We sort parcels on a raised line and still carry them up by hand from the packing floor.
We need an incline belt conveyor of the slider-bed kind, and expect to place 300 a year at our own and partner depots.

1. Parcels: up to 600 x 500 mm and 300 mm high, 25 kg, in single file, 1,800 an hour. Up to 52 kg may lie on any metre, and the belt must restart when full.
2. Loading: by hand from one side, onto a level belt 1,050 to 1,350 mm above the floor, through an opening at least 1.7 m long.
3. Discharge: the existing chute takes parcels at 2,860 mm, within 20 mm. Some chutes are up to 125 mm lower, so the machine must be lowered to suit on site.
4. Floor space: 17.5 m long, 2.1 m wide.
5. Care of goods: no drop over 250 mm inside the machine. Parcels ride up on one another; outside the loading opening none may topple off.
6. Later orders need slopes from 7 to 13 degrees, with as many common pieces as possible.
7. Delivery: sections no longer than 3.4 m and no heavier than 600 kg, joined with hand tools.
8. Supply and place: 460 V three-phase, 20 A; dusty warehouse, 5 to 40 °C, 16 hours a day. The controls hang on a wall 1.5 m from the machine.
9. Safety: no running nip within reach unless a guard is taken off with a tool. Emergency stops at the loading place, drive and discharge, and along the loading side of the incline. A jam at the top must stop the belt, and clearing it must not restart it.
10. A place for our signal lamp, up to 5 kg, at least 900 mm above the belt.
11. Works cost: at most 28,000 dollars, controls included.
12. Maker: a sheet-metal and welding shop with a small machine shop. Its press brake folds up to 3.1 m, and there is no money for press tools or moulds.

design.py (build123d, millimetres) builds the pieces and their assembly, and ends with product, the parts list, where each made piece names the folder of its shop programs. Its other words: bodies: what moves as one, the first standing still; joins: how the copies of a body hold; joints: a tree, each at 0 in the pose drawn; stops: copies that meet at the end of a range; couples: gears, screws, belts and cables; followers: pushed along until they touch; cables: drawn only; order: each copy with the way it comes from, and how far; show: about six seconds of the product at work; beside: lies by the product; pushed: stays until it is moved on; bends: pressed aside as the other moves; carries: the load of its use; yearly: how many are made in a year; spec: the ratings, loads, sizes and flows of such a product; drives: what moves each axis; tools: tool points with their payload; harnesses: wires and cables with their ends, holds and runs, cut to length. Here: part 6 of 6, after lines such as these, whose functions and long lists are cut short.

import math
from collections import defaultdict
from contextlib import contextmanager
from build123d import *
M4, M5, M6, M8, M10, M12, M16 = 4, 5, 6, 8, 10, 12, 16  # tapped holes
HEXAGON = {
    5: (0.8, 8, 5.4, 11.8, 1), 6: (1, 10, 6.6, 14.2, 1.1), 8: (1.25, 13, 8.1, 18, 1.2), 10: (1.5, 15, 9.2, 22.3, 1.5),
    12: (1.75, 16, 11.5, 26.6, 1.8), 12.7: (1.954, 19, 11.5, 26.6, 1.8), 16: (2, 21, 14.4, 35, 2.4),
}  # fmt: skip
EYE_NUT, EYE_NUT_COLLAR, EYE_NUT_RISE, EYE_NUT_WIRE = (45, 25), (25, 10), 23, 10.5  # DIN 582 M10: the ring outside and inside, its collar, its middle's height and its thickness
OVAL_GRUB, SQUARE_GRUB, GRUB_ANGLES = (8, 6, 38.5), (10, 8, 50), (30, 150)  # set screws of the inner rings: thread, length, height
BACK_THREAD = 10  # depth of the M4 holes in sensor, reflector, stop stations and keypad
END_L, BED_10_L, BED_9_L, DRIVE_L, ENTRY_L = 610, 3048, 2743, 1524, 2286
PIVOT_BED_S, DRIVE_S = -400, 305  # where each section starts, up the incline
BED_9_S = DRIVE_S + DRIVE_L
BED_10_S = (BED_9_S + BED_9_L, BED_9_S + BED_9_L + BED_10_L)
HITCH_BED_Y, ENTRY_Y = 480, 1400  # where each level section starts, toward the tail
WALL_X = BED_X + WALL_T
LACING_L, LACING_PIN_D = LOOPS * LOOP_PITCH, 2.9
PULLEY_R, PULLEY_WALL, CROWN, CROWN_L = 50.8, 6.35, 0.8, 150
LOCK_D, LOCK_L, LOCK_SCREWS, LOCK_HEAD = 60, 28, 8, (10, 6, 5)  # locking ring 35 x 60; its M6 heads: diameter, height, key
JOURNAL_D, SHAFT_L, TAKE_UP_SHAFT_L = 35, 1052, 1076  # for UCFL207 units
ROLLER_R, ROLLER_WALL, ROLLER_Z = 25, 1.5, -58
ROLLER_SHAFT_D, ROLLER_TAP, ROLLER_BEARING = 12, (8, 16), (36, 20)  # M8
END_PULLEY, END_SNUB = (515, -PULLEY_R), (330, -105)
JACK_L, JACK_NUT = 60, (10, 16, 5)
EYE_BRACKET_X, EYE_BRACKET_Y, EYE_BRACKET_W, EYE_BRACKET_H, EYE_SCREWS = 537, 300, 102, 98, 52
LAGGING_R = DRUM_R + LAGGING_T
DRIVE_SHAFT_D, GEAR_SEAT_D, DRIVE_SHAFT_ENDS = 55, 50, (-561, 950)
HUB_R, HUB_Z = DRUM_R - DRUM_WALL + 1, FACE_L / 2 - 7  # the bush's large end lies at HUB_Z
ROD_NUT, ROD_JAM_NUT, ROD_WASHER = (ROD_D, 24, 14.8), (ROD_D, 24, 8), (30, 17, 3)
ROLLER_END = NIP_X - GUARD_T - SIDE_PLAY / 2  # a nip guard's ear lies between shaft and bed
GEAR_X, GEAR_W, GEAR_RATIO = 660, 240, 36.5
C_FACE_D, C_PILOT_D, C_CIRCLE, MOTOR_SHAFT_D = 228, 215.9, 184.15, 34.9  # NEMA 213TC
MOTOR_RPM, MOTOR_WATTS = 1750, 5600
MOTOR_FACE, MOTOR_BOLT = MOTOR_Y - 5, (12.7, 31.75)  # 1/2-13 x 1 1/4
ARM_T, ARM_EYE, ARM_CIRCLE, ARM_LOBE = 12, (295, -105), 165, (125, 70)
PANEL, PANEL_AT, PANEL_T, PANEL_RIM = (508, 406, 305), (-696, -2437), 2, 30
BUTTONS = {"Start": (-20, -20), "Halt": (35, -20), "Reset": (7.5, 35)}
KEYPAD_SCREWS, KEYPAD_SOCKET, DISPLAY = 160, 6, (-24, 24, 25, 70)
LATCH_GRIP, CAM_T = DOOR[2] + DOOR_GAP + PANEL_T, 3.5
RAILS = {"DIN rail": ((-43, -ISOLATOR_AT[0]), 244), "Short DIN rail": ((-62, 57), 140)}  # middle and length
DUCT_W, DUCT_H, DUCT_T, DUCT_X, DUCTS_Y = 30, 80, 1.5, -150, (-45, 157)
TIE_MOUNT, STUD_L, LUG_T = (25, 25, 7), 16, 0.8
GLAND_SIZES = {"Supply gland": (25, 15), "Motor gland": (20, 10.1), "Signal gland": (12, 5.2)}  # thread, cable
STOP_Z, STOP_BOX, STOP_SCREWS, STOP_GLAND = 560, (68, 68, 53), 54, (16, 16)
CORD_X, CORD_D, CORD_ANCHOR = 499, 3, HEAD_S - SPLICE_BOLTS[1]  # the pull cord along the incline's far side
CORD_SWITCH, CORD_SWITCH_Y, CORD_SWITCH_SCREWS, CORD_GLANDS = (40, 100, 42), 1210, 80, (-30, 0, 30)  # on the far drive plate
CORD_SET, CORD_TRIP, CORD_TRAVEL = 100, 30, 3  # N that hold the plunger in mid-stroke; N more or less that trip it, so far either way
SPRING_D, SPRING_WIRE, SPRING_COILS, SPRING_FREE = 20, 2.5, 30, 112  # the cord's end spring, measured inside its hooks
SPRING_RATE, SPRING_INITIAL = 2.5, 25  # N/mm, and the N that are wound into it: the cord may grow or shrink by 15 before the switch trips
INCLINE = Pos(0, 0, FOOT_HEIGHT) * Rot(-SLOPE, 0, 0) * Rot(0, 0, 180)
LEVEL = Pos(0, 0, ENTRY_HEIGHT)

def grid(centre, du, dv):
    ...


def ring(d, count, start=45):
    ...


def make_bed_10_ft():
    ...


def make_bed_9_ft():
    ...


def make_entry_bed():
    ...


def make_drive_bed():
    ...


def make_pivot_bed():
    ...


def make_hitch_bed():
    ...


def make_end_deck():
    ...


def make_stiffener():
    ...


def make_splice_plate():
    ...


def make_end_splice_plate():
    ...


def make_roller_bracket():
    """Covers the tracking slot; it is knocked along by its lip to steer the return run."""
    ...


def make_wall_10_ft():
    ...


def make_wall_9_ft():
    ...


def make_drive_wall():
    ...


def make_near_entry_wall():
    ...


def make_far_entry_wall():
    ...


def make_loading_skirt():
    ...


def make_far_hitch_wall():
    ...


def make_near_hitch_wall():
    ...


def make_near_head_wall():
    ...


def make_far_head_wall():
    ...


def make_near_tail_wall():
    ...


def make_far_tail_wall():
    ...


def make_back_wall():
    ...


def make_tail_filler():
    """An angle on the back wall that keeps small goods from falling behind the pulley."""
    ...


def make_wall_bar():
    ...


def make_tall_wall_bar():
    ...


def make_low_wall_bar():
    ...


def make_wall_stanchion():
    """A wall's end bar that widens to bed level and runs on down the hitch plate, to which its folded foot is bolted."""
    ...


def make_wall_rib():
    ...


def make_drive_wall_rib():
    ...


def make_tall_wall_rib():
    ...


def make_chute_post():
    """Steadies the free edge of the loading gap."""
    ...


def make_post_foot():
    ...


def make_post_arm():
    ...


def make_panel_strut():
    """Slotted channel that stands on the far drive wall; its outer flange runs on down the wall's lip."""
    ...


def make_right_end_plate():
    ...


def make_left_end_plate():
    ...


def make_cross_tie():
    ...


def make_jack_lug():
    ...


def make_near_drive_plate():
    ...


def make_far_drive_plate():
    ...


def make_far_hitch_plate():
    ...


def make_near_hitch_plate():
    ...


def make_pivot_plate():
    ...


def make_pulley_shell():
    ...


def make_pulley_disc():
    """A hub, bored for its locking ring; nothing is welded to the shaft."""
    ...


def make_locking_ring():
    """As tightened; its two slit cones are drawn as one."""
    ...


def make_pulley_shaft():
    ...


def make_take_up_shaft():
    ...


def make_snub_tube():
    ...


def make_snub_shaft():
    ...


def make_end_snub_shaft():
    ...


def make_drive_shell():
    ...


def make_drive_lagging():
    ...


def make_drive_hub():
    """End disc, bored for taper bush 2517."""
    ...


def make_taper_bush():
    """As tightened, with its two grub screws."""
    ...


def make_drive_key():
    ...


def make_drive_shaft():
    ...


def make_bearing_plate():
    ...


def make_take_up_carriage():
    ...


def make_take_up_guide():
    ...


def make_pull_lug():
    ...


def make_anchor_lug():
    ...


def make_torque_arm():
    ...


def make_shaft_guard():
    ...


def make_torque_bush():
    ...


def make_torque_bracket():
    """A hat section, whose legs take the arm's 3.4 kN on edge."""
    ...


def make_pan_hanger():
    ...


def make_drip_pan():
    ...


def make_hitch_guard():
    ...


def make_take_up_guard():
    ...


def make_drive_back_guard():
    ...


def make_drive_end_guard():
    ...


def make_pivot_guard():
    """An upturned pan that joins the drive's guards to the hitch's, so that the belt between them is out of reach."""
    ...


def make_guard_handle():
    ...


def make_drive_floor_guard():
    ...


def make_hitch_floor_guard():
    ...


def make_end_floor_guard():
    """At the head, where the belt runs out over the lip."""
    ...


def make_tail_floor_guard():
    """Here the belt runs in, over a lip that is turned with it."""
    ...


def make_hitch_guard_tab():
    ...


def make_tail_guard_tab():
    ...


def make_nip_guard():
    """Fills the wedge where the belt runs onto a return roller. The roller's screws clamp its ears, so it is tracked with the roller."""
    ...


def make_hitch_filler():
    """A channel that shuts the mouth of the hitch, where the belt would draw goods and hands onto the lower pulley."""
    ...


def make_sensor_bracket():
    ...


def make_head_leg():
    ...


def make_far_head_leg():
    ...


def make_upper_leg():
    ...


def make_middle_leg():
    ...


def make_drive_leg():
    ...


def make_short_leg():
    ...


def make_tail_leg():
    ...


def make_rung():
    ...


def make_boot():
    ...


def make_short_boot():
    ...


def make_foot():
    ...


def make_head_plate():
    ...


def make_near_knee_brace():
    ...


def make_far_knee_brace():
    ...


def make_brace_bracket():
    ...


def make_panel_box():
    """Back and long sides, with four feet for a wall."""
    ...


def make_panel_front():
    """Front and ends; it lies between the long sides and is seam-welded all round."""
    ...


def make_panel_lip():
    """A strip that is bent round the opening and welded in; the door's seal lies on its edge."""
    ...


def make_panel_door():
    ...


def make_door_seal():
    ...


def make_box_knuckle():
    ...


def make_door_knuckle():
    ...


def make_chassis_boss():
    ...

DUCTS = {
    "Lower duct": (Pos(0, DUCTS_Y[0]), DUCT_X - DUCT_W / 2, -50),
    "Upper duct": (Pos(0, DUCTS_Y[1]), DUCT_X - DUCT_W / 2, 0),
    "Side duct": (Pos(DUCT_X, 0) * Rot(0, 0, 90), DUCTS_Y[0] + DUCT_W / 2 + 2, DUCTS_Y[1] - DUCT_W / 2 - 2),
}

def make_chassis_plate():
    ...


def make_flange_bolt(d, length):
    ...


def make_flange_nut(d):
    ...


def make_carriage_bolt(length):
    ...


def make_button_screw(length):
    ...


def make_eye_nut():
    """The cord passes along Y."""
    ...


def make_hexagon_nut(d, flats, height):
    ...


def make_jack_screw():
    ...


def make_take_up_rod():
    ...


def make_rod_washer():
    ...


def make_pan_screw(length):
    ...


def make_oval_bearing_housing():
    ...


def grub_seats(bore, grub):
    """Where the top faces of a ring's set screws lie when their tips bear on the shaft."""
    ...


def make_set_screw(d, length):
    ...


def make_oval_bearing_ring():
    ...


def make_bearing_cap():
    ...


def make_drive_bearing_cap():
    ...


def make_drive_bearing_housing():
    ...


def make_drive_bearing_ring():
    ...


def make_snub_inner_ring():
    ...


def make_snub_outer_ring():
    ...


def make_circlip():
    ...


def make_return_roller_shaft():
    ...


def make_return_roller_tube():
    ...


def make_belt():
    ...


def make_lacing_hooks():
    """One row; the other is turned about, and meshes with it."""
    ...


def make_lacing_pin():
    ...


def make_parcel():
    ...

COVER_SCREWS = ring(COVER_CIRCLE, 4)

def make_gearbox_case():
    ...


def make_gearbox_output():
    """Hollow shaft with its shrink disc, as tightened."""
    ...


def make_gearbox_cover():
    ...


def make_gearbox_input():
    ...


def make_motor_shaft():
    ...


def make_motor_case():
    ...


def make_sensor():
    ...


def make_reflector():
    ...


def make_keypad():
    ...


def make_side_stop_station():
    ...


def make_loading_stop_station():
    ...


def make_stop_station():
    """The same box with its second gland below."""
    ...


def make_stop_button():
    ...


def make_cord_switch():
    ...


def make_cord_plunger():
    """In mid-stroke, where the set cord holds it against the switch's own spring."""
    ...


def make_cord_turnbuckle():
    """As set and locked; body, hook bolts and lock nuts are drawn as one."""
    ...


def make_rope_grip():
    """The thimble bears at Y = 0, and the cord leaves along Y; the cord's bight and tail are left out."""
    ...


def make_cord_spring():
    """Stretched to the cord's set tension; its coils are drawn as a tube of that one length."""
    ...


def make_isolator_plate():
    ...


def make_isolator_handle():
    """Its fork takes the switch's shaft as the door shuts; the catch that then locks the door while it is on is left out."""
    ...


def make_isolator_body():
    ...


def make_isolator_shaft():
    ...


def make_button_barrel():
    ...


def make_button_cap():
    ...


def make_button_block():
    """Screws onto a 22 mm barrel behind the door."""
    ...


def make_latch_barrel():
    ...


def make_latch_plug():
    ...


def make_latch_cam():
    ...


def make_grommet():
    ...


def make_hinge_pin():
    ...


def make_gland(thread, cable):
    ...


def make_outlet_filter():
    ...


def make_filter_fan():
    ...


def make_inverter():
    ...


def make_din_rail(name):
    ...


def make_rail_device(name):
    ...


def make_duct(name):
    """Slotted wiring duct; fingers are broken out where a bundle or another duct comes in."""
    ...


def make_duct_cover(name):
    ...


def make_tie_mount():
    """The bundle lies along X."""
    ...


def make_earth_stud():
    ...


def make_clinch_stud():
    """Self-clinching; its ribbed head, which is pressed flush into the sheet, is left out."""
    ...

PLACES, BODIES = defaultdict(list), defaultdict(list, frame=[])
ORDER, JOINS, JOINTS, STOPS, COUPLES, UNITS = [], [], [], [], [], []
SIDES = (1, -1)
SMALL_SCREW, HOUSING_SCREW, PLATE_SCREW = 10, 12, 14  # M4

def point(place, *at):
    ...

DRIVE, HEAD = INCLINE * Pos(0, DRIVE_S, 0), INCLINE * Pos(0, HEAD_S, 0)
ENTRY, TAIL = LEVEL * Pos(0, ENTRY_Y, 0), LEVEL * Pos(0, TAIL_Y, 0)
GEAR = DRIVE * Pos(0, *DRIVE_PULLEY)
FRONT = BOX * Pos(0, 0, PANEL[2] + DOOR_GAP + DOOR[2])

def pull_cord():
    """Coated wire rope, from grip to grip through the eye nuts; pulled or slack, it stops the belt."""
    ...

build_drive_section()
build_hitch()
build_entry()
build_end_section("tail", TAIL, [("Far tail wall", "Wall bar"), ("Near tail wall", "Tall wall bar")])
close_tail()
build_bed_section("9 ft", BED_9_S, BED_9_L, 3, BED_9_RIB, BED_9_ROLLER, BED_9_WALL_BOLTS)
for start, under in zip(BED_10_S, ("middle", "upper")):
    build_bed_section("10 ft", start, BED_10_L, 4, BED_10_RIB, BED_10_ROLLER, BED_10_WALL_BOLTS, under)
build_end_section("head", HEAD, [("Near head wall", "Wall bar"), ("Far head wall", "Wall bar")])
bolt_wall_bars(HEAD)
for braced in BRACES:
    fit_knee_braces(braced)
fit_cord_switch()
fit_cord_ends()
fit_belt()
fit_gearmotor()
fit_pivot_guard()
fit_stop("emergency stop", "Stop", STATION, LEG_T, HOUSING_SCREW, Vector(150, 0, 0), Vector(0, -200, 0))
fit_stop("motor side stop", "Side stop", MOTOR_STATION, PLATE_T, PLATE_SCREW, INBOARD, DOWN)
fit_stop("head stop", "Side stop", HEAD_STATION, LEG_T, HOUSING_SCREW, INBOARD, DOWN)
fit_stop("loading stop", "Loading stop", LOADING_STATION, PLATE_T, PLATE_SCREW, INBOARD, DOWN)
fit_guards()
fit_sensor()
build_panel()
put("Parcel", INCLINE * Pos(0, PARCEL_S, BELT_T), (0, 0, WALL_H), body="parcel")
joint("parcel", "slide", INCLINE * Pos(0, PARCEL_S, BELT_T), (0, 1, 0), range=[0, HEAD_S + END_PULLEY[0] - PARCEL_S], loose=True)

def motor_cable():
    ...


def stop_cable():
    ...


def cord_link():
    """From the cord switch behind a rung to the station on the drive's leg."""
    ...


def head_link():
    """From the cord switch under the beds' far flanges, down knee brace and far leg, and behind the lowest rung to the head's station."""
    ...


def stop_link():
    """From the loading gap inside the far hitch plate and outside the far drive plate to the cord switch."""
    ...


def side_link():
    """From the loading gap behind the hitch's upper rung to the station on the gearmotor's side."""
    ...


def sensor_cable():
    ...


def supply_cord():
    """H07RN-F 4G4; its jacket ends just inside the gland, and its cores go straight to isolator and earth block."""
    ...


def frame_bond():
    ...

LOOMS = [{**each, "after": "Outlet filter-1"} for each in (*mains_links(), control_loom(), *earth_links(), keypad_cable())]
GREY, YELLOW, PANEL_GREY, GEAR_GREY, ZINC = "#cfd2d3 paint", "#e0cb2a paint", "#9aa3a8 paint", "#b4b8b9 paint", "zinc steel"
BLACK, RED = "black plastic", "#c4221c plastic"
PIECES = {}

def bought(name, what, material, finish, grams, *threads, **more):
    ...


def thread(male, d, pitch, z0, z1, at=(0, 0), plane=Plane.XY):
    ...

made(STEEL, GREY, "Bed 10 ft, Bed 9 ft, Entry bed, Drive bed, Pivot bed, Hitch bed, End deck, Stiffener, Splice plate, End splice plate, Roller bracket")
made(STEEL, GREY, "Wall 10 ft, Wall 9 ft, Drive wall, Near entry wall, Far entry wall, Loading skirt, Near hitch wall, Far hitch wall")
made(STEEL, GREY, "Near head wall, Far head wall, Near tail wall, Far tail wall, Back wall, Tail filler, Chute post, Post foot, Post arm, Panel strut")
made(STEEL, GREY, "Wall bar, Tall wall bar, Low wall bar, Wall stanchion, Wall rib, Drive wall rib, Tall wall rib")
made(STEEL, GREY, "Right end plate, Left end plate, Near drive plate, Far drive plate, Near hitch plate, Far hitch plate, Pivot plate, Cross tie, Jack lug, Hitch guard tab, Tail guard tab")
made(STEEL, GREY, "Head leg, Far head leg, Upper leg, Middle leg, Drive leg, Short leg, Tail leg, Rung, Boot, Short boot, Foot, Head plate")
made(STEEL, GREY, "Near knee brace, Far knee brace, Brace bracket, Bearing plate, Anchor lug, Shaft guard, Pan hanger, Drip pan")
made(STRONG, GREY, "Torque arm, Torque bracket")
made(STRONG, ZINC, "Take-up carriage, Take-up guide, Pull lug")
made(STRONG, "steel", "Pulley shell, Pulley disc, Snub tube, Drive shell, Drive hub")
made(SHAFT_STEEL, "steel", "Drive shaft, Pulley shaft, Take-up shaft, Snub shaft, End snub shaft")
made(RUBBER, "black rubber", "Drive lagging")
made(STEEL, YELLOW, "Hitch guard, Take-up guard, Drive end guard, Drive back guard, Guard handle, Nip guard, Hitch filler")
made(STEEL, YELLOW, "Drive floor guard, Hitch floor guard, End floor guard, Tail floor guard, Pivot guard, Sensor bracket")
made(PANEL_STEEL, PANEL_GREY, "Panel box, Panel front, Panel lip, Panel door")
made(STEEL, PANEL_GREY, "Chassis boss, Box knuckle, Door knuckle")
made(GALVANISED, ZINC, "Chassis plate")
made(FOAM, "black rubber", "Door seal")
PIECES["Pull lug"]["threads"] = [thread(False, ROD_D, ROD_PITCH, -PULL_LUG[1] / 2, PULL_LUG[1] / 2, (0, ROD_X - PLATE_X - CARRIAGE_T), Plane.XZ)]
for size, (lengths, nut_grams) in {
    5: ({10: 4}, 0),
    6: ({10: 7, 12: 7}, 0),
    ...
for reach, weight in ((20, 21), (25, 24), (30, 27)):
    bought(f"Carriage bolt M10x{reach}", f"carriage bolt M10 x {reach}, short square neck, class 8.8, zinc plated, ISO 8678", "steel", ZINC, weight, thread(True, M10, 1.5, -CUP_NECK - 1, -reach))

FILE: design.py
bought("Button screw M12x25", "hexagon socket button head screw M12 x 25, class 10.9, zinc flake, with locking patch, ISO 7380", "steel", ZINC, 29, thread(True, M12, 1.75, -3.5, -25))
bought("Eye nut", "eye nut M10, zinc plated, DIN 582", "steel", ZINC, 90, thread(False, M10, 1.5, 0, EYE_NUT_COLLAR[1] - 1))
bought("Motor bolt", "hex flange screw 1/2-13 x 1 1/4, serrated, grade 5, zinc plated", "steel", ZINC, 52, thread(True, MOTOR_BOLT[0], HEXAGON[MOTOR_BOLT[0]][0], -4, -MOTOR_BOLT[1]))
for piece, standard in {
    "Jack screw": "ISO4017 M10x60",
    "Jack nut": "ISO4035 M10",
    "Take-up rod": "ROD M16x590",
    "Rod washer": "ISO7089 M16",
    "Adjusting nut": "ISO4032 M16",
    "Rod jam nut": "ISO4035 M16",
    "Screw M4x10": "ISO7045 M4x10",
    "Screw M4x12": "ISO7045 M4x12",
    "Screw M4x14": "ISO7045 M4x14",
    "Clinch stud": "STUD M6x16",
    "Hinge pin": "ISO2338 6x60",
    "Set screw M8": "ISO4026 M8x6",
    "Set screw M10": "ISO4026 M10x8",
}.items():
    PIECES[piece] = {"bought": standard}

OVAL_UNIT = "two-bolt flange ball bearing UCFL207, set-screw locking"
SQUARE_UNIT = "four-bolt flange ball bearing UCF211, set-screw locking"
SNUB_UNIT = "sealed deep-groove ball bearing 6305-2RS NR C3, 25 x 62 x 17, with its snap ring, greased for life"
ROLLER = f"conveyor roller {2 * ROLLER_R} x {ROLLER_WALL}, {2 * ROLLER_END} between frames, tapped M{ROLLER_TAP[0]}"
bought("Snub inner ring", SNUB_UNIT, "bearing steel 100Cr6", "steel", 70)
bought("Snub outer ring", SNUB_UNIT, "bearing steel 100Cr6", "steel", 170)
bought("Oval bearing housing", OVAL_UNIT, "cast iron", "#3c4046 paint", 1034)
bought("Oval bearing ring", OVAL_UNIT, "bearing steel 100Cr6", "steel", 216, *[thread(False, 8, 1.25, 0, -6, plane=Plane(seat)) for seat in grub_seats(JOURNAL_D, OVAL_GRUB)])
bought("Bearing cap", "closed steel end cover for 207 housings", "steel", "steel", 190)
bought("Drive bearing cap", "closed steel end cover for 211 housings", "steel", "steel", 290)
bought("Drive bearing housing", SQUARE_UNIT, "cast iron", "#3c4046 paint", 3028)
bought("Drive bearing ring", SQUARE_UNIT, "bearing steel 100Cr6", "steel", 472, *[thread(False, 10, 1.5, -1, -8, plane=Plane(seat)) for seat in grub_seats(DRIVE_SHAFT_D, SQUARE_GRUB)])
bought("Return roller shaft", ROLLER, "steel", "steel", 850, *[thread(False, ROLLER_TAP[0], 1.25, end * ROLLER_END, end * (ROLLER_END - ROLLER_TAP[1])) for end in SIDES])
bought("Return roller tube", ROLLER, "steel", ZINC, 1900)
bought("Locking ring", f"keyless locking assembly {JOURNAL_D} x {LOCK_D}, self-centring, 890 N m", "steel", "steel", 390)
bought("Taper bush", "2517 taper bush with its grub screws, for a 55 shaft", "cast iron", "blackened steel", 915)
bought("Circlip", "shaft circlip DIN 471 25 x 1.2, groove 23.9 x 1.3", "spring steel", "blackened steel", 2, flexible=True)
bought("Drive key", "round-ended shaft key 16 x 10, 63 long", "steel C45", "steel", 75)
bought("Belt", "two-ply rubber conveyor belting 902 x 5, ribbed top, bare back, laced", "rubber", "#2b2d31 rubber", 140000)
bought("Lacing hooks", f"hinged steel belt lacing for a carcass of 2.4 to 3.6 and pulleys from 51, {LACING_L} long", "steel", ZINC, 230)
bought("Lacing pin", f"nylon-covered steel cable {LACING_PIN_D}, hinge pin for belt hooks", "steel", "white plastic", 20, flexible=True)
bought("Torque bush", "rubber-steel bush 16 x 44 x 28", "rubber", "black rubber", 110)

GEARBOX = "helical-bevel gearbox 36.5:1, 1550 N m, hollow shaft 50 with shrink disc, NEMA 213TC adapter with backstop"
MOTOR_UNIT = "three-phase induction motor 5.6 kW, 460 V, 10 A, 1750 rpm, TEFC, NEMA 213TC"
ARM_THREADS = [thread(False, 12, 1.75, GEAR_X, GEAR_X + 22, p, Plane.YZ) for p in ring(ARM_CIRCLE, 4)]
COVER_THREADS = [thread(False, 6, 1, GEAR_X + GEAR_W, GEAR_X + GEAR_W - 12, (z, -x), Plane.YZ) for x, z in COVER_SCREWS]
bought("Gearbox case", GEARBOX, "cast iron", GEAR_GREY, 84000, *ARM_THREADS, *COVER_THREADS)
bought("Gearbox output", GEARBOX, "steel", "steel", 5500)
bought("Gearbox input", GEARBOX, "steel", "steel", 4000)
bought("Gearbox cover", "shrink disc hood 112 x 112", "PP", "white plastic", 110)
bought("Motor case", MOTOR_UNIT, "cast iron", GEAR_GREY, 51000, *[thread(False, MOTOR_BOLT[0], HEXAGON[MOTOR_BOLT[0]][0], 0, 22, p) for p in ring(C_CIRCLE, 4)])
bought("Motor shaft", MOTOR_UNIT, "steel", "steel", 4000)


def back_threads(screws):
    return [thread(False, M4, 0.7, 0, BACK_THREAD, p) for p in grid((0, 0), 0, screws)]


STOP_UNIT, REAR_STOP_UNIT, LAST_STOP_UNIT = (
    f"boxed emergency stop button, latching, 2 NC, 24 V 3 A, tapped back, {entries}" for entries in ("two entries", "two rear entries", "one entry")
)
HANDLE, LATCH = "lockable rotary operator 64 x 64, red on yellow, door-interlocking, for a 22 hole", "quarter-turn latch, slotted, grip 20"
BARREL, BLOCK = thread(True, 22, 1.5, 0, -14), thread(False, 22, 1.5, -PANEL_T, -15)
bought("Sensor", "retroreflective photoelectric sensor 24 V 1 W, PNP, M12 plug", "PBT-GF30", "#e0cb2a plastic", 90, *back_threads(EYE_SCREWS))
bought("Reflector", "prism reflector 38 x 75 in its holder", "acrylic", "#b9a86a plastic", 70, *back_threads(EYE_SCREWS))
bought("Stop station", STOP_UNIT, "PC", "#e0cb2a plastic", 160, *back_threads(STOP_SCREWS))
bought("Stop button", STOP_UNIT, "PC", RED, 30)
bought("Loading stop station", REAR_STOP_UNIT, "PC", "#e0cb2a plastic", 160, *back_threads(STOP_SCREWS))
bought("Loading stop button", REAR_STOP_UNIT, "PC", RED, 30)

bought("Side stop station", LAST_STOP_UNIT, "PC", "#e0cb2a plastic", 155, *back_threads(STOP_SCREWS))
bought("Side stop button", LAST_STOP_UNIT, "PC", RED, 30)
CORD_UNIT = f"pull-cord emergency stop switch, set at {CORD_SET} N by its indicator, latching on {CORD_TRIP} N more or less, 2 NC, 24 V 3 A, tapped back, three entries"
bought("Cord switch", CORD_UNIT, "zinc", YELLOW, 380, *back_threads(CORD_SWITCH_SCREWS))
bought("Cord plunger", CORD_UNIT, "steel", ZINC, 35)
bought("Cord turnbuckle", "turnbuckle M6 x 110 with two hooks and two lock nuts, zinc plated, DIN 1480", "steel", ZINC, 110)
bought("Rope grip", f"thimble with duplex grip for {CORD_D} mm wire rope, zinc plated", "steel", ZINC, 25)
END_SPRING_UNIT = f"extension spring {SPRING_WIRE} x {SPRING_D}, {SPRING_COILS} coils, free length {SPRING_FREE} inside its hooks, {SPRING_RATE} N/mm, initial tension {SPRING_INITIAL} N"
bought("Cord spring", END_SPRING_UNIT, "spring steel", ZINC, 68)
bought("Inverter", "frequency inverter 7.5 kW, 460 V three-phase, efficiency 97 %, two-channel safe torque off, three-wire start, changeover run relay, flux braking, finned aluminium heat sink with its own fan", "PC", "dark grey plastic", 3600)
bought("Keypad", "inverter keypad with display, IP66, 24 V 1 W", "PC", "light grey plastic", 220, *back_threads(KEYPAD_SCREWS))
for piece, (_, reach) in RAILS.items():
    bought(piece, f"DIN rail 35 x 7.5, {reach} long", "steel", ZINC, round(reach / 3))
bought("Breaker", "circuit breaker 3 poles, C16, 480 V, for DIN rail", "PA6-GF30 V0", "light grey plastic", 204)
bought("Jam timer", "off-delay timer relay 24 V 1 W with control input, 1 to 10 s, 2 changeover contacts, for DIN rail", "PA6-GF30 V0", "dark grey plastic", 65)
bought("Power supply", "power supply 460 V to 24 V 5 A, for DIN rail", "aluminium 5052-H32", "aluminium", 432)
bought("Safety relay", "safety relay 24 V 2 W, two channels, monitored reset, 2 instant and 2 delayed contacts, for DIN rail", "PA6 V0", "#e0cb2a plastic", 193)
bought("Terminal strip", "terminal block, 4 ways of 4 mm2, 32 A, for DIN rail", "PA6-GF30 V0", "grey plastic", 35)
bought("Control breaker", "circuit breaker 2 poles, C2, 480 V, for DIN rail", "PA6-GF30 V0", "light grey plastic", 136)
bought("Earth block", "earth terminal block, 5 bridged ways of 4 mm2, for DIN rail", "PA6-GF30 V0", "#7fa82e plastic", 70)
bought("Fuse terminal", "fuse terminal with a 5 x 20 fuse, 2 A, for DIN rail", "PA6-GF30 V0", BLACK, 16)
bought("Bridged block", "terminal block, 6 bridged ways of 1.5 mm2, 17 A, for DIN rail", "PA6-GF30 V0", "#2f5fa8 plastic", 28)
bought("End stop", "end stop for DIN rail", "PA6", "grey plastic", 7)
for piece, (_, first, last) in DUCTS.items():
    bought(piece, f"slotted wiring duct {DUCT_W} x {DUCT_H}, {last - first:g} long", "PVC", "grey plastic", round(0.3 * (last - first)))
    bought(f"{piece} cover", f"cover for wiring duct {DUCT_W}, {last - first:g} long", "PVC", "grey plastic", round(0.07 * (last - first)))
bought("Tie mount", "self-adhesive cable tie mount 25 x 25", "PA6", "white plastic", 2)
bought("Earth stud", "weld stud M6 x 16, ISO 13918 PT, steel 4.8, copper plated", "steel", "copper", 4, thread(True, 6, 1, 1, STUD_L))
bought("Earth nut", "toothed flange lock nut M6, serrated, class 8, zinc plated", "steel", ZINC, 3, thread(False, 6, 1, 0, 6))
bought("Grommet", "rubber grommet, 5 mm cable, 16 hole, 5 wall", "rubber", "black rubber", 1)
for piece, (size, cable) in GLAND_SIZES.items():
    if piece == "Motor gland":
        bought(piece, f"EMC cable gland M{size} x 1.5, nickel-plated brass, with screen spring, for {cable} mm", "brass C360", "chrome", 40, thread(True, size, 1.5, 0, -9))
        bought(f"Gland nut M{size}", f"toothed EMC gland lock nut M{size} x 1.5, nickel-plated brass", "brass C360", "chrome", 10, thread(False, size, 1.5, 0, 5))
    else:
        bought(piece, f"cable gland M{size} x 1.5, nylon, for {cable} mm", "PA6", BLACK, size // 2, thread(True, size, 1.5, 0, -9))
        bought(f"Gland nut M{size}", f"gland lock nut M{size} x 1.5, nylon", "PA6", BLACK, 2, thread(False, size, 1.5, 0, 5))
bought("Filter fan", "filter fan 24 V 12 W, 120 m3/h, IP54 with its mat, for a 177 x 177 cut-out", "ABS V0", "#9aa3a8 plastic", 900)
bought("Outlet filter", "outlet filter, IP54 with its mat, for a 177 x 177 cut-out", "ABS V0", "#9aa3a8 plastic", 350)
bought("Isolator plate", HANDLE, "PA6", "#e0cb2a plastic", 30, BARREL)
bought("Isolator handle", HANDLE, "PA6", RED, 35)
bought("Isolator nut", "panel nut M22 x 1.5", "PA6", BLACK, 3, thread(False, 22, 1.5, 0, 6))
MAIN_SWITCH = "load-break switch 3 poles, 25 A, 600 V, shrouded terminals, with extension shaft, for DIN rail"
bought("Isolator body", MAIN_SWITCH, "PA6-GF30 V0", BLACK, 130)
bought("Isolator shaft", MAIN_SWITCH, "steel", ZINC, 80)
for piece, colour, contact in (("Start", "green", "NO"), ("Halt", "red", "NC"), ("Reset", "blue", "NO")):
    bought(f"{piece} barrel", f"flush operator head for a 22 hole, {colour}, spring return", "zinc", "chrome", 25, BARREL)
    bought(f"{piece} cap", f"flush operator head for a 22 hole, {colour}, spring return", "PC", f"{colour} plastic", 4)
    bought(f"{piece} contact", f"contact block 1 {contact}, 24 V 3 A, on its 22 mm collar", "PA6", BLACK, 30, BLOCK)
bought("Latch barrel", LATCH, "zinc", "chrome", 25, thread(True, 19, 1, 0, -17))
bought("Latch plug", LATCH, "zinc", "chrome", 20, thread(False, 4, 0.7, -LATCH_GRIP - 2, 8 - LATCH_GRIP))
bought("Latch nut", "panel nut M19 x 1", "steel", ZINC, 6, thread(False, 19, 1, 0, 4))
bought("Latch cam", "ramped cam 35 for a quarter-turn latch", "steel", ZINC, 18)
bought("Parcel", "filled carton 500 x 600 x 300", "card", "#b58a55 paint", 15000, prop=True)


def placed(name, part):
    return [place * part for place in PLACES[name]]


if __name__ == "__main__":
    assembly = Compound(children=[
        *placed("Bed 10 ft", make_bed_10_ft()),  # Bed 10 ft
        *placed("Bed 9 ft", make_bed_9_ft()),  # Bed 9 ft
        *placed("Entry bed", make_entry_bed()),  # Entry bed
        *placed("Drive bed", make_drive_bed()),  # Drive bed
        *placed("Pivot bed", make_pivot_bed()),  # Pivot bed
        *placed("Hitch bed", make_hitch_bed()),  # Hitch bed
        *placed("End deck", make_end_deck()),  # End deck
        *placed("Stiffener", make_stiffener()),  # Stiffener
        *placed("Splice plate", make_splice_plate()),  # Splice plate
        *placed("End splice plate", make_end_splice_plate()),  # End splice plate
        *placed("Roller bracket", make_roller_bracket()),  # Roller bracket
        *placed("Wall 10 ft", make_wall_10_ft()),  # Wall 10 ft
        *placed("Wall 9 ft", make_wall_9_ft()),  # Wall 9 ft
        *placed("Drive wall", make_drive_wall()),  # Drive wall
        *placed("Near entry wall", make_near_entry_wall()),  # Near entry wall
        *placed("Far entry wall", make_far_entry_wall()),  # Far entry wall
        *placed("Loading skirt", make_loading_skirt()),  # Loading skirt
        *placed("Near hitch wall", make_near_hitch_wall()),  # Near hitch wall
        *placed("Far hitch wall", make_far_hitch_wall()),  # Far hitch wall
        *placed("Near head wall", make_near_head_wall()),  # Near head wall
        *placed("Far head wall", make_far_head_wall()),  # Far head wall
        *placed("Near tail wall", make_near_tail_wall()),  # Near tail wall
        *placed("Far tail wall", make_far_tail_wall()),  # Far tail wall
        *placed("Back wall", make_back_wall()),  # Back wall
        *placed("Tail filler", make_tail_filler()),  # Tail filler
        *placed("Chute post", make_chute_post()),  # Chute post
        *placed("Post foot", make_post_foot()),  # Post foot
        *placed("Post arm", make_post_arm()),  # Post arm
        *placed("Panel strut", make_panel_strut()),  # Panel strut
        *placed("Wall bar", make_wall_bar()),  # Wall bar
        *placed("Tall wall bar", make_tall_wall_bar()),  # Tall wall bar
        *placed("Low wall bar", make_low_wall_bar()),  # Low wall bar
        *placed("Wall stanchion", make_wall_stanchion()),  # Wall stanchion
        *placed("Wall rib", make_wall_rib()),  # Wall rib
        *placed("Drive wall rib", make_drive_wall_rib()),  # Drive wall rib
        *placed("Tall wall rib", make_tall_wall_rib()),  # Tall wall rib
        *placed("Right end plate", make_right_end_plate()),  # Right end plate
        *placed("Left end plate", make_left_end_plate()),  # Left end plate
        *placed("Near drive plate", make_near_drive_plate()),  # Near drive plate
        *placed("Far drive plate", make_far_drive_plate()),  # Far drive plate
        *placed("Near hitch plate", make_near_hitch_plate()),  # Near hitch plate
        *placed("Far hitch plate", make_far_hitch_plate()),  # Far hitch plate
        *placed("Pivot plate", make_pivot_plate()),  # Pivot plate
        *placed("Cross tie", make_cross_tie()),  # Cross tie
        *placed("Jack lug", make_jack_lug()),  # Jack lug
        *placed("Head leg", make_head_leg()),  # Head leg
        *placed("Far head leg", make_far_head_leg()),  # Far head leg
        *placed("Upper leg", make_upper_leg()),  # Upper leg
        *placed("Middle leg", make_middle_leg()),  # Middle leg
        *placed("Drive leg", make_drive_leg()),  # Drive leg
        *placed("Short leg", make_short_leg()),  # Short leg
        *placed("Tail leg", make_tail_leg()),  # Tail leg
        *placed("Rung", make_rung()),  # Rung
        *placed("Boot", make_boot()),  # Boot
        *placed("Short boot", make_short_boot()),  # Short boot
        *placed("Foot", make_foot()),  # Foot
        *placed("Head plate", make_head_plate()),  # Head plate
        *placed("Near knee brace", make_near_knee_brace()),  # Near knee brace
        *placed("Far knee brace", make_far_knee_brace()),  # Far knee brace
        *placed("Brace bracket", make_brace_bracket()),  # Brace bracket
        *placed("Bearing plate", make_bearing_plate()),  # Bearing plate
        *placed("Anchor lug", make_anchor_lug()),  # Anchor lug
        *placed("Shaft guard", make_shaft_guard()),  # Shaft guard
        *placed("Pan hanger", make_pan_hanger()),  # Pan hanger
        *placed("Drip pan", make_drip_pan()),  # Drip pan
        *placed("Torque arm", make_torque_arm()),  # Torque arm
        *placed("Torque bracket", make_torque_bracket()),  # Torque bracket
        *placed("Take-up carriage", make_take_up_carriage()),  # Take-up carriage
        *placed("Take-up guide", make_take_up_guide()),  # Take-up guide
        *placed("Pull lug", make_pull_lug()),  # Pull lug
        *placed("Pulley shell", make_pulley_shell()),  # Pulley shell
        *placed("Pulley disc", make_pulley_disc()),  # Pulley disc
        *placed("Pulley shaft", make_pulley_shaft()),  # Pulley shaft
        *placed("Take-up shaft", make_take_up_shaft()),  # Take-up shaft
        *placed("Snub tube", make_snub_tube()),  # Snub tube
        *placed("Drive shell", make_drive_shell()),  # Drive shell
        *placed("Drive hub", make_drive_hub()),  # Drive hub
        *placed("Drive shaft", make_drive_shaft()),  # Drive shaft
        *placed("Snub shaft", make_snub_shaft()),  # Snub shaft
        *placed("End snub shaft", make_end_snub_shaft()),  # End snub shaft
        *placed("Drive lagging", make_drive_lagging()),  # Drive lagging
        *placed("Hitch guard", make_hitch_guard()),  # Hitch guard
        *placed("Take-up guard", make_take_up_guard()),  # Take-up guard
        *placed("Drive end guard", make_drive_end_guard()),  # Drive end guard
        *placed("Drive back guard", make_drive_back_guard()),  # Drive back guard
        *placed("Guard handle", make_guard_handle()),  # Guard handle
        *placed("Nip guard", make_nip_guard()),  # Nip guard
        *placed("Hitch filler", make_hitch_filler()),  # Hitch filler
        *placed("Drive floor guard", make_drive_floor_guard()),  # Drive floor guard
        *placed("Hitch floor guard", make_hitch_floor_guard()),  # Hitch floor guard
        *placed("End floor guard", make_end_floor_guard()),  # End floor guard
        *placed("Tail floor guard", make_tail_floor_guard()),  # Tail floor guard
        *placed("Pivot guard", make_pivot_guard()),  # Pivot guard
        *placed("Hitch guard tab", make_hitch_guard_tab()),  # Hitch guard tab
        *placed("Tail guard tab", make_tail_guard_tab()),  # Tail guard tab
        *placed("Sensor bracket", make_sensor_bracket()),  # Sensor bracket
        *placed("Panel box", make_panel_box()),  # Panel box
        *placed("Panel front", make_panel_front()),  # Panel front
        *placed("Panel lip", make_panel_lip()),  # Panel lip
        *placed("Panel door", make_panel_door()),  # Panel door
        *placed("Chassis boss", make_chassis_boss()),  # Chassis boss
        *placed("Box knuckle", make_box_knuckle()),  # Box knuckle
        *placed("Door knuckle", make_door_knuckle()),  # Door knuckle
        *placed("Chassis plate", make_chassis_plate()),  # Chassis plate
        *placed("Door seal", make_door_seal()),  # Door seal
        *placed("Bolt M5x10", make_flange_bolt(5, 10)),  # Bolt M5x10
        *placed("Bolt M6x10", make_flange_bolt(6, 10)),  # Bolt M6x10
        *placed("Bolt M6x12", make_flange_bolt(6, 12)),  # Bolt M6x12
        *placed("Bolt M8x16", make_flange_bolt(8, 16)),  # Bolt M8x16
        *placed("Bolt M8x20", make_flange_bolt(8, 20)),  # Bolt M8x20
        *placed("Bolt M8x25", make_flange_bolt(8, 25)),  # Bolt M8x25
        *placed("Nut M8", make_flange_nut(8)),  # Nut M8
        *placed("Bolt M10x20", make_flange_bolt(10, 20)),  # Bolt M10x20
        *placed("Bolt M10x25", make_flange_bolt(10, 25)),  # Bolt M10x25
        *placed("Carriage bolt M10x20", make_carriage_bolt(20)),  # Carriage bolt M10x20
        *placed("Carriage bolt M10x25", make_carriage_bolt(25)),  # Carriage bolt M10x25
        *placed("Carriage bolt M10x30", make_carriage_bolt(30)),  # Carriage bolt M10x30
        *placed("Button screw M12x25", make_button_screw(25)),  # Button screw M12x25
        *placed("Nut M10", make_flange_nut(10)),  # Nut M10
        *placed("Eye nut", make_eye_nut()),  # Eye nut
        *placed("Bolt M12x25", make_flange_bolt(12, 25)),  # Bolt M12x25
        *placed("Bolt M12x30", make_flange_bolt(12, 30)),  # Bolt M12x30
        *placed("Bolt M12x35", make_flange_bolt(12, 35)),  # Bolt M12x35
        *placed("Nut M12", make_flange_nut(12)),  # Nut M12
        *placed("Bolt M16x40", make_flange_bolt(16, 40)),  # Bolt M16x40
        *placed("Bolt M16x55", make_flange_bolt(16, 55)),  # Bolt M16x55
        *placed("Nut M16", make_flange_nut(16)),  # Nut M16
        *placed("Motor bolt", make_flange_bolt(*MOTOR_BOLT)),  # Motor bolt
        *placed("Jack screw", make_jack_screw()),  # Jack screw
        *placed("Jack nut", make_hexagon_nut(*JACK_NUT)),  # Jack nut
        *placed("Take-up rod", make_take_up_rod()),  # Take-up rod
        *placed("Rod washer", make_rod_washer()),  # Rod washer
        *placed("Adjusting nut", make_hexagon_nut(*ROD_NUT)),  # Adjusting nut
        *placed("Rod jam nut", make_hexagon_nut(*ROD_JAM_NUT)),  # Rod jam nut
        *placed("Screw M4x10", make_pan_screw(SMALL_SCREW)),  # Screw M4x10
        *placed("Screw M4x12", make_pan_screw(HOUSING_SCREW)),  # Screw M4x12
        *placed("Screw M4x14", make_pan_screw(PLATE_SCREW)),  # Screw M4x14
        *placed("Hinge pin", make_hinge_pin()),  # Hinge pin
        *placed("Set screw M8", make_set_screw(*OVAL_GRUB[:2])),  # Set screw M8
        *placed("Set screw M10", make_set_screw(*SQUARE_GRUB[:2])),  # Set screw M10
        *placed("Snub inner ring", make_snub_inner_ring()),  # Snub inner ring
        *placed("Snub outer ring", make_snub_outer_ring()),  # Snub outer ring
        *placed("Circlip", make_circlip()),  # Circlip
        *placed("Oval bearing housing", make_oval_bearing_housing()),  # Oval bearing housing
        *placed("Oval bearing ring", make_oval_bearing_ring()),  # Oval bearing ring
        *placed("Bearing cap", make_bearing_cap()),  # Bearing cap
        *placed("Drive bearing housing", make_drive_bearing_housing()),  # Drive bearing housing
        *placed("Drive bearing ring", make_drive_bearing_ring()),  # Drive bearing ring
        *placed("Drive bearing cap", make_drive_bearing_cap()),  # Drive bearing cap
        *placed("Return roller shaft", make_return_roller_shaft()),  # Return roller shaft
        *placed("Return roller tube", make_return_roller_tube()),  # Return roller tube
        *placed("Locking ring", make_locking_ring()),  # Locking ring
        *placed("Taper bush", make_taper_bush()),  # Taper bush
        *placed("Drive key", make_drive_key()),  # Drive key
        *placed("Belt", make_belt()),  # Belt
        *placed("Lacing hooks", make_lacing_hooks()),  # Lacing hooks
        *placed("Lacing pin", make_lacing_pin()),  # Lacing pin
        *placed("Torque bush", make_torque_bush()),  # Torque bush
        *placed("Gearbox case", make_gearbox_case()),  # Gearbox case
        *placed("Gearbox output", make_gearbox_output()),  # Gearbox output
        *placed("Gearbox input", make_gearbox_input()),  # Gearbox input
        *placed("Gearbox cover", make_gearbox_cover()),  # Gearbox cover
        *placed("Motor case", make_motor_case()),  # Motor case
        *placed("Motor shaft", make_motor_shaft()),  # Motor shaft
        *placed("Sensor", make_sensor()),  # Sensor
        *placed("Reflector", make_reflector()),  # Reflector
        *placed("Stop station", make_stop_station()),  # Stop station
        *placed("Stop button", make_stop_button()),  # Stop button
        *placed("Loading stop station", make_loading_stop_station()),  # Loading stop station
        *placed("Loading stop button", make_stop_button()),  # Loading stop button
        *placed("Side stop station", make_side_stop_station()),  # Side stop station
        *placed("Side stop button", make_stop_button()),  # Side stop button
        *placed("Cord switch", make_cord_switch()),  # Cord switch
        *placed("Cord plunger", make_cord_plunger()),  # Cord plunger
        *placed("Cord turnbuckle", make_cord_turnbuckle()),  # Cord turnbuckle
        *placed("Rope grip", make_rope_grip()),  # Rope grip
        *placed("Cord spring", make_cord_spring()),  # Cord spring
        *placed("Inverter", make_inverter()),  # Inverter
        *placed("Keypad", make_keypad()),  # Keypad
        *placed("DIN rail", make_din_rail("DIN rail")),  # DIN rail
        *placed("Short DIN rail", make_din_rail("Short DIN rail")),  # Short DIN rail
        *placed("Breaker", make_rail_device("Breaker")),  # Breaker
        *placed("Jam timer", make_rail_device("Jam timer")),  # Jam timer
        *placed("Power supply", make_rail_device("Power supply")),  # Power supply
        *placed("Safety relay", make_rail_device("Safety relay")),  # Safety relay
        *placed("Terminal strip", make_rail_device("Terminal strip")),  # Terminal strip
        *placed("Control breaker", make_rail_device("Control breaker")),  # Control breaker
        *placed("Earth block", make_rail_device("Earth block")),  # Earth block
        *placed("Fuse terminal", make_rail_device("Fuse terminal")),  # Fuse terminal
        *placed("Bridged block", make_rail_device("Bridged block")),  # Bridged block
        *placed("End stop", make_rail_device("End stop")),  # End stop
        *placed("Lower duct", make_duct("Lower duct")),  # Lower duct
        *placed("Lower duct cover", make_duct_cover("Lower duct")),  # Lower duct cover
        *placed("Upper duct", make_duct("Upper duct")),  # Upper duct
        *placed("Upper duct cover", make_duct_cover("Upper duct")),  # Upper duct cover
        *placed("Side duct", make_duct("Side duct")),  # Side duct
        *placed("Side duct cover", make_duct_cover("Side duct")),  # Side duct cover
        *placed("Tie mount", make_tie_mount()),  # Tie mount
        *placed("Earth stud", make_earth_stud()),  # Earth stud
        *placed("Earth nut", make_flange_nut(6)),  # Earth nut
        *placed("Clinch stud", make_clinch_stud()),  # Clinch stud
        *placed("Grommet", make_grommet()),  # Grommet
        *placed("Supply gland", make_gland(*GLAND_SIZES["Supply gland"])),  # Supply gland
        *placed("Gland nut M25", make_hexagon_nut(25, 32, 5)),  # Gland nut M25
        *placed("Gland nut M20", make_hexagon_nut(20, 26, 5)),  # Gland nut M20
        *placed("Motor gland", make_gland(*GLAND_SIZES["Motor gland"])),  # Motor gland
        *placed("Signal gland", make_gland(*GLAND_SIZES["Signal gland"])),  # Signal gland
        *placed("Gland nut M12", make_hexagon_nut(12, 17, 5)),  # Gland nut M12
        *placed("Filter fan", make_filter_fan()),  # Filter fan
        *placed("Outlet filter", make_outlet_filter()),  # Outlet filter
        *placed("Isolator plate", make_isolator_plate()),  # Isolator plate
        *placed("Isolator handle", make_isolator_handle()),  # Isolator handle
        *placed("Isolator nut", make_hexagon_nut(22, 28, 6)),  # Isolator nut
        *placed("Isolator body", make_isolator_body()),  # Isolator body
        *placed("Isolator shaft", make_isolator_shaft()),  # Isolator shaft
        *placed("Start barrel", make_button_barrel()),  # Start barrel
        *placed("Start cap", make_button_cap()),  # Start cap
        *placed("Start contact", make_button_block()),  # Start contact
        *placed("Halt barrel", make_button_barrel()),  # Halt barrel
        *placed("Halt cap", make_button_cap()),  # Halt cap
        *placed("Halt contact", make_button_block()),  # Halt contact
        *placed("Reset barrel", make_button_barrel()),  # Reset barrel
        *placed("Reset cap", make_button_cap()),  # Reset cap
        *placed("Reset contact", make_button_block()),  # Reset contact
        *placed("Latch barrel", make_latch_barrel()),  # Latch barrel
        *placed("Latch plug", make_latch_plug()),  # Latch plug
        *placed("Latch nut", make_hexagon_nut(19, 24, 4)),  # Latch nut
        *placed("Latch cam", make_latch_cam()),  # Latch cam
        *placed("Parcel", make_parcel()),  # Parcel
    ])

DRUM_SPEED = round(MOTOR_RPM * 6 / GEAR_RATIO)  # degrees a second
BELT_SPEED = round(math.radians(DRUM_SPEED) * LAGGING_R)  # mm/s
RATED_TORQUE = 1050  # N m
LOAD_PER_METRE = 52  # kg
BELT_PULL = 3650  # N, fully loaded
RUN = 5  # seconds
# The beds that bear the goods: copy, section and length
DECKS = [
    ("End deck-1", TAIL, END_L),
    ("Entry bed-1", ENTRY, ENTRY_L),
    ("Hitch bed-1", LEVEL * Pos(0, HITCH_BED_Y, 0), ENTRY_Y - HITCH_BED_Y),
    ("Pivot bed-1", INCLINE * Pos(0, PIVOT_BED_S, 0), DRIVE_S - PIVOT_BED_S),
    ("Drive bed-1", DRIVE, DRIVE_L),
    ("Bed 9 ft-1", INCLINE * Pos(0, BED_9_S, 0), BED_9_L),
    *[(f"Bed 10 ft-{k + 1}", INCLINE * Pos(0, s, 0), BED_10_L) for k, s in enumerate(BED_10_S)],
    ("End deck-2", HEAD, END_L),
]

product = {
    "name": "Incline slider bed belt conveyor",
    "yearly": 300,
    "pieces": PIECES,
    "bodies": dict(BODIES),
    "joins": JOINS,
    "joints": sorted(JOINTS, key=lambda each: each["on"] != "frame"),  # height, slope and tracking are set in bolted slots and drawn fixed
    "stops": STOPS,
    "couples": COUPLES,
    "followers": [{"joint": "main switch", "between": ["Isolator shaft-1", "Isolator handle-1"], "pushed": True}],
    "bends": [["Belt-1", BODIES["take-up pulley"][0]]],
    "drives": [{"joint": "drive pulley", "by": ["Motor case-1", "Motor shaft-1"], "rated": RATED_TORQUE, "peak": 1550, "speed": DRUM_SPEED, "brake": False}],
    "tools": [{"on": copy, "at": point(frame, 0, length / 2, 0), "payload_kg": round(LOAD_PER_METRE * length / 1000)} for copy, frame, length in DECKS],
    "carries": [{"on": [copy], "newtons": round(9.81 * LOAD_PER_METRE * length / 1000)} for copy, _, length in DECKS],
    "order": ORDER,
    "cables": [pull_cord()],
    "harnesses": [motor_cable(), stop_cable(), cord_link(), head_link(), stop_link(), side_link(), sensor_cable(), supply_cord(), frame_bond(), *LOOMS],
    "beside": ["Panel box-1"],  # in service the panel hangs on a wall, within the 4 m of its cables, and the feet are anchored
    "show": [
        {"move": {"isolator": 90}, "seconds": 0.6},
        {"move": {"start button": 4}, "seconds": 0.2},
        {"move": {"start button": 0}, "seconds": 0.2},
        {"move": {"drive pulley": DRUM_SPEED * RUN, "parcel": BELT_SPEED * RUN}, "seconds": RUN, "steady": True},
    ],
    "spec": {
        "grams": 1950000,
        "volts": 460,
        "watts": MOTOR_WATTS,
        "size": [15500, 1870, 3470],
        "work": [{"drive": "drive pulley", "by": "motor", "out": "head pulley", "travel": 810, "newtons": round(BELT_PULL * PULLEY_R), "rated": 1000 * RATED_TORQUE}],
        "loads": [{"joint": "drive pulley", "newton_metres": RATED_TORQUE}],
        "mates": [
            ["Right end plate-2", "UCFL 207 frame", point(HEAD, WALL_X, *END_PULLEY), [-1, 0, 0]],
            ["Drive hub-1", "taper hub 2517"],
            ["Drive shaft-1", "keyed shaft 55", point(GEAR, -HUB_Z, 0, 0), [-1, 0, 0]],
            ["Panel door-1", "22 hole", point(FRONT, *BUTTONS["Start"], 0), [0, 0, 1]],
        ],
    },
}
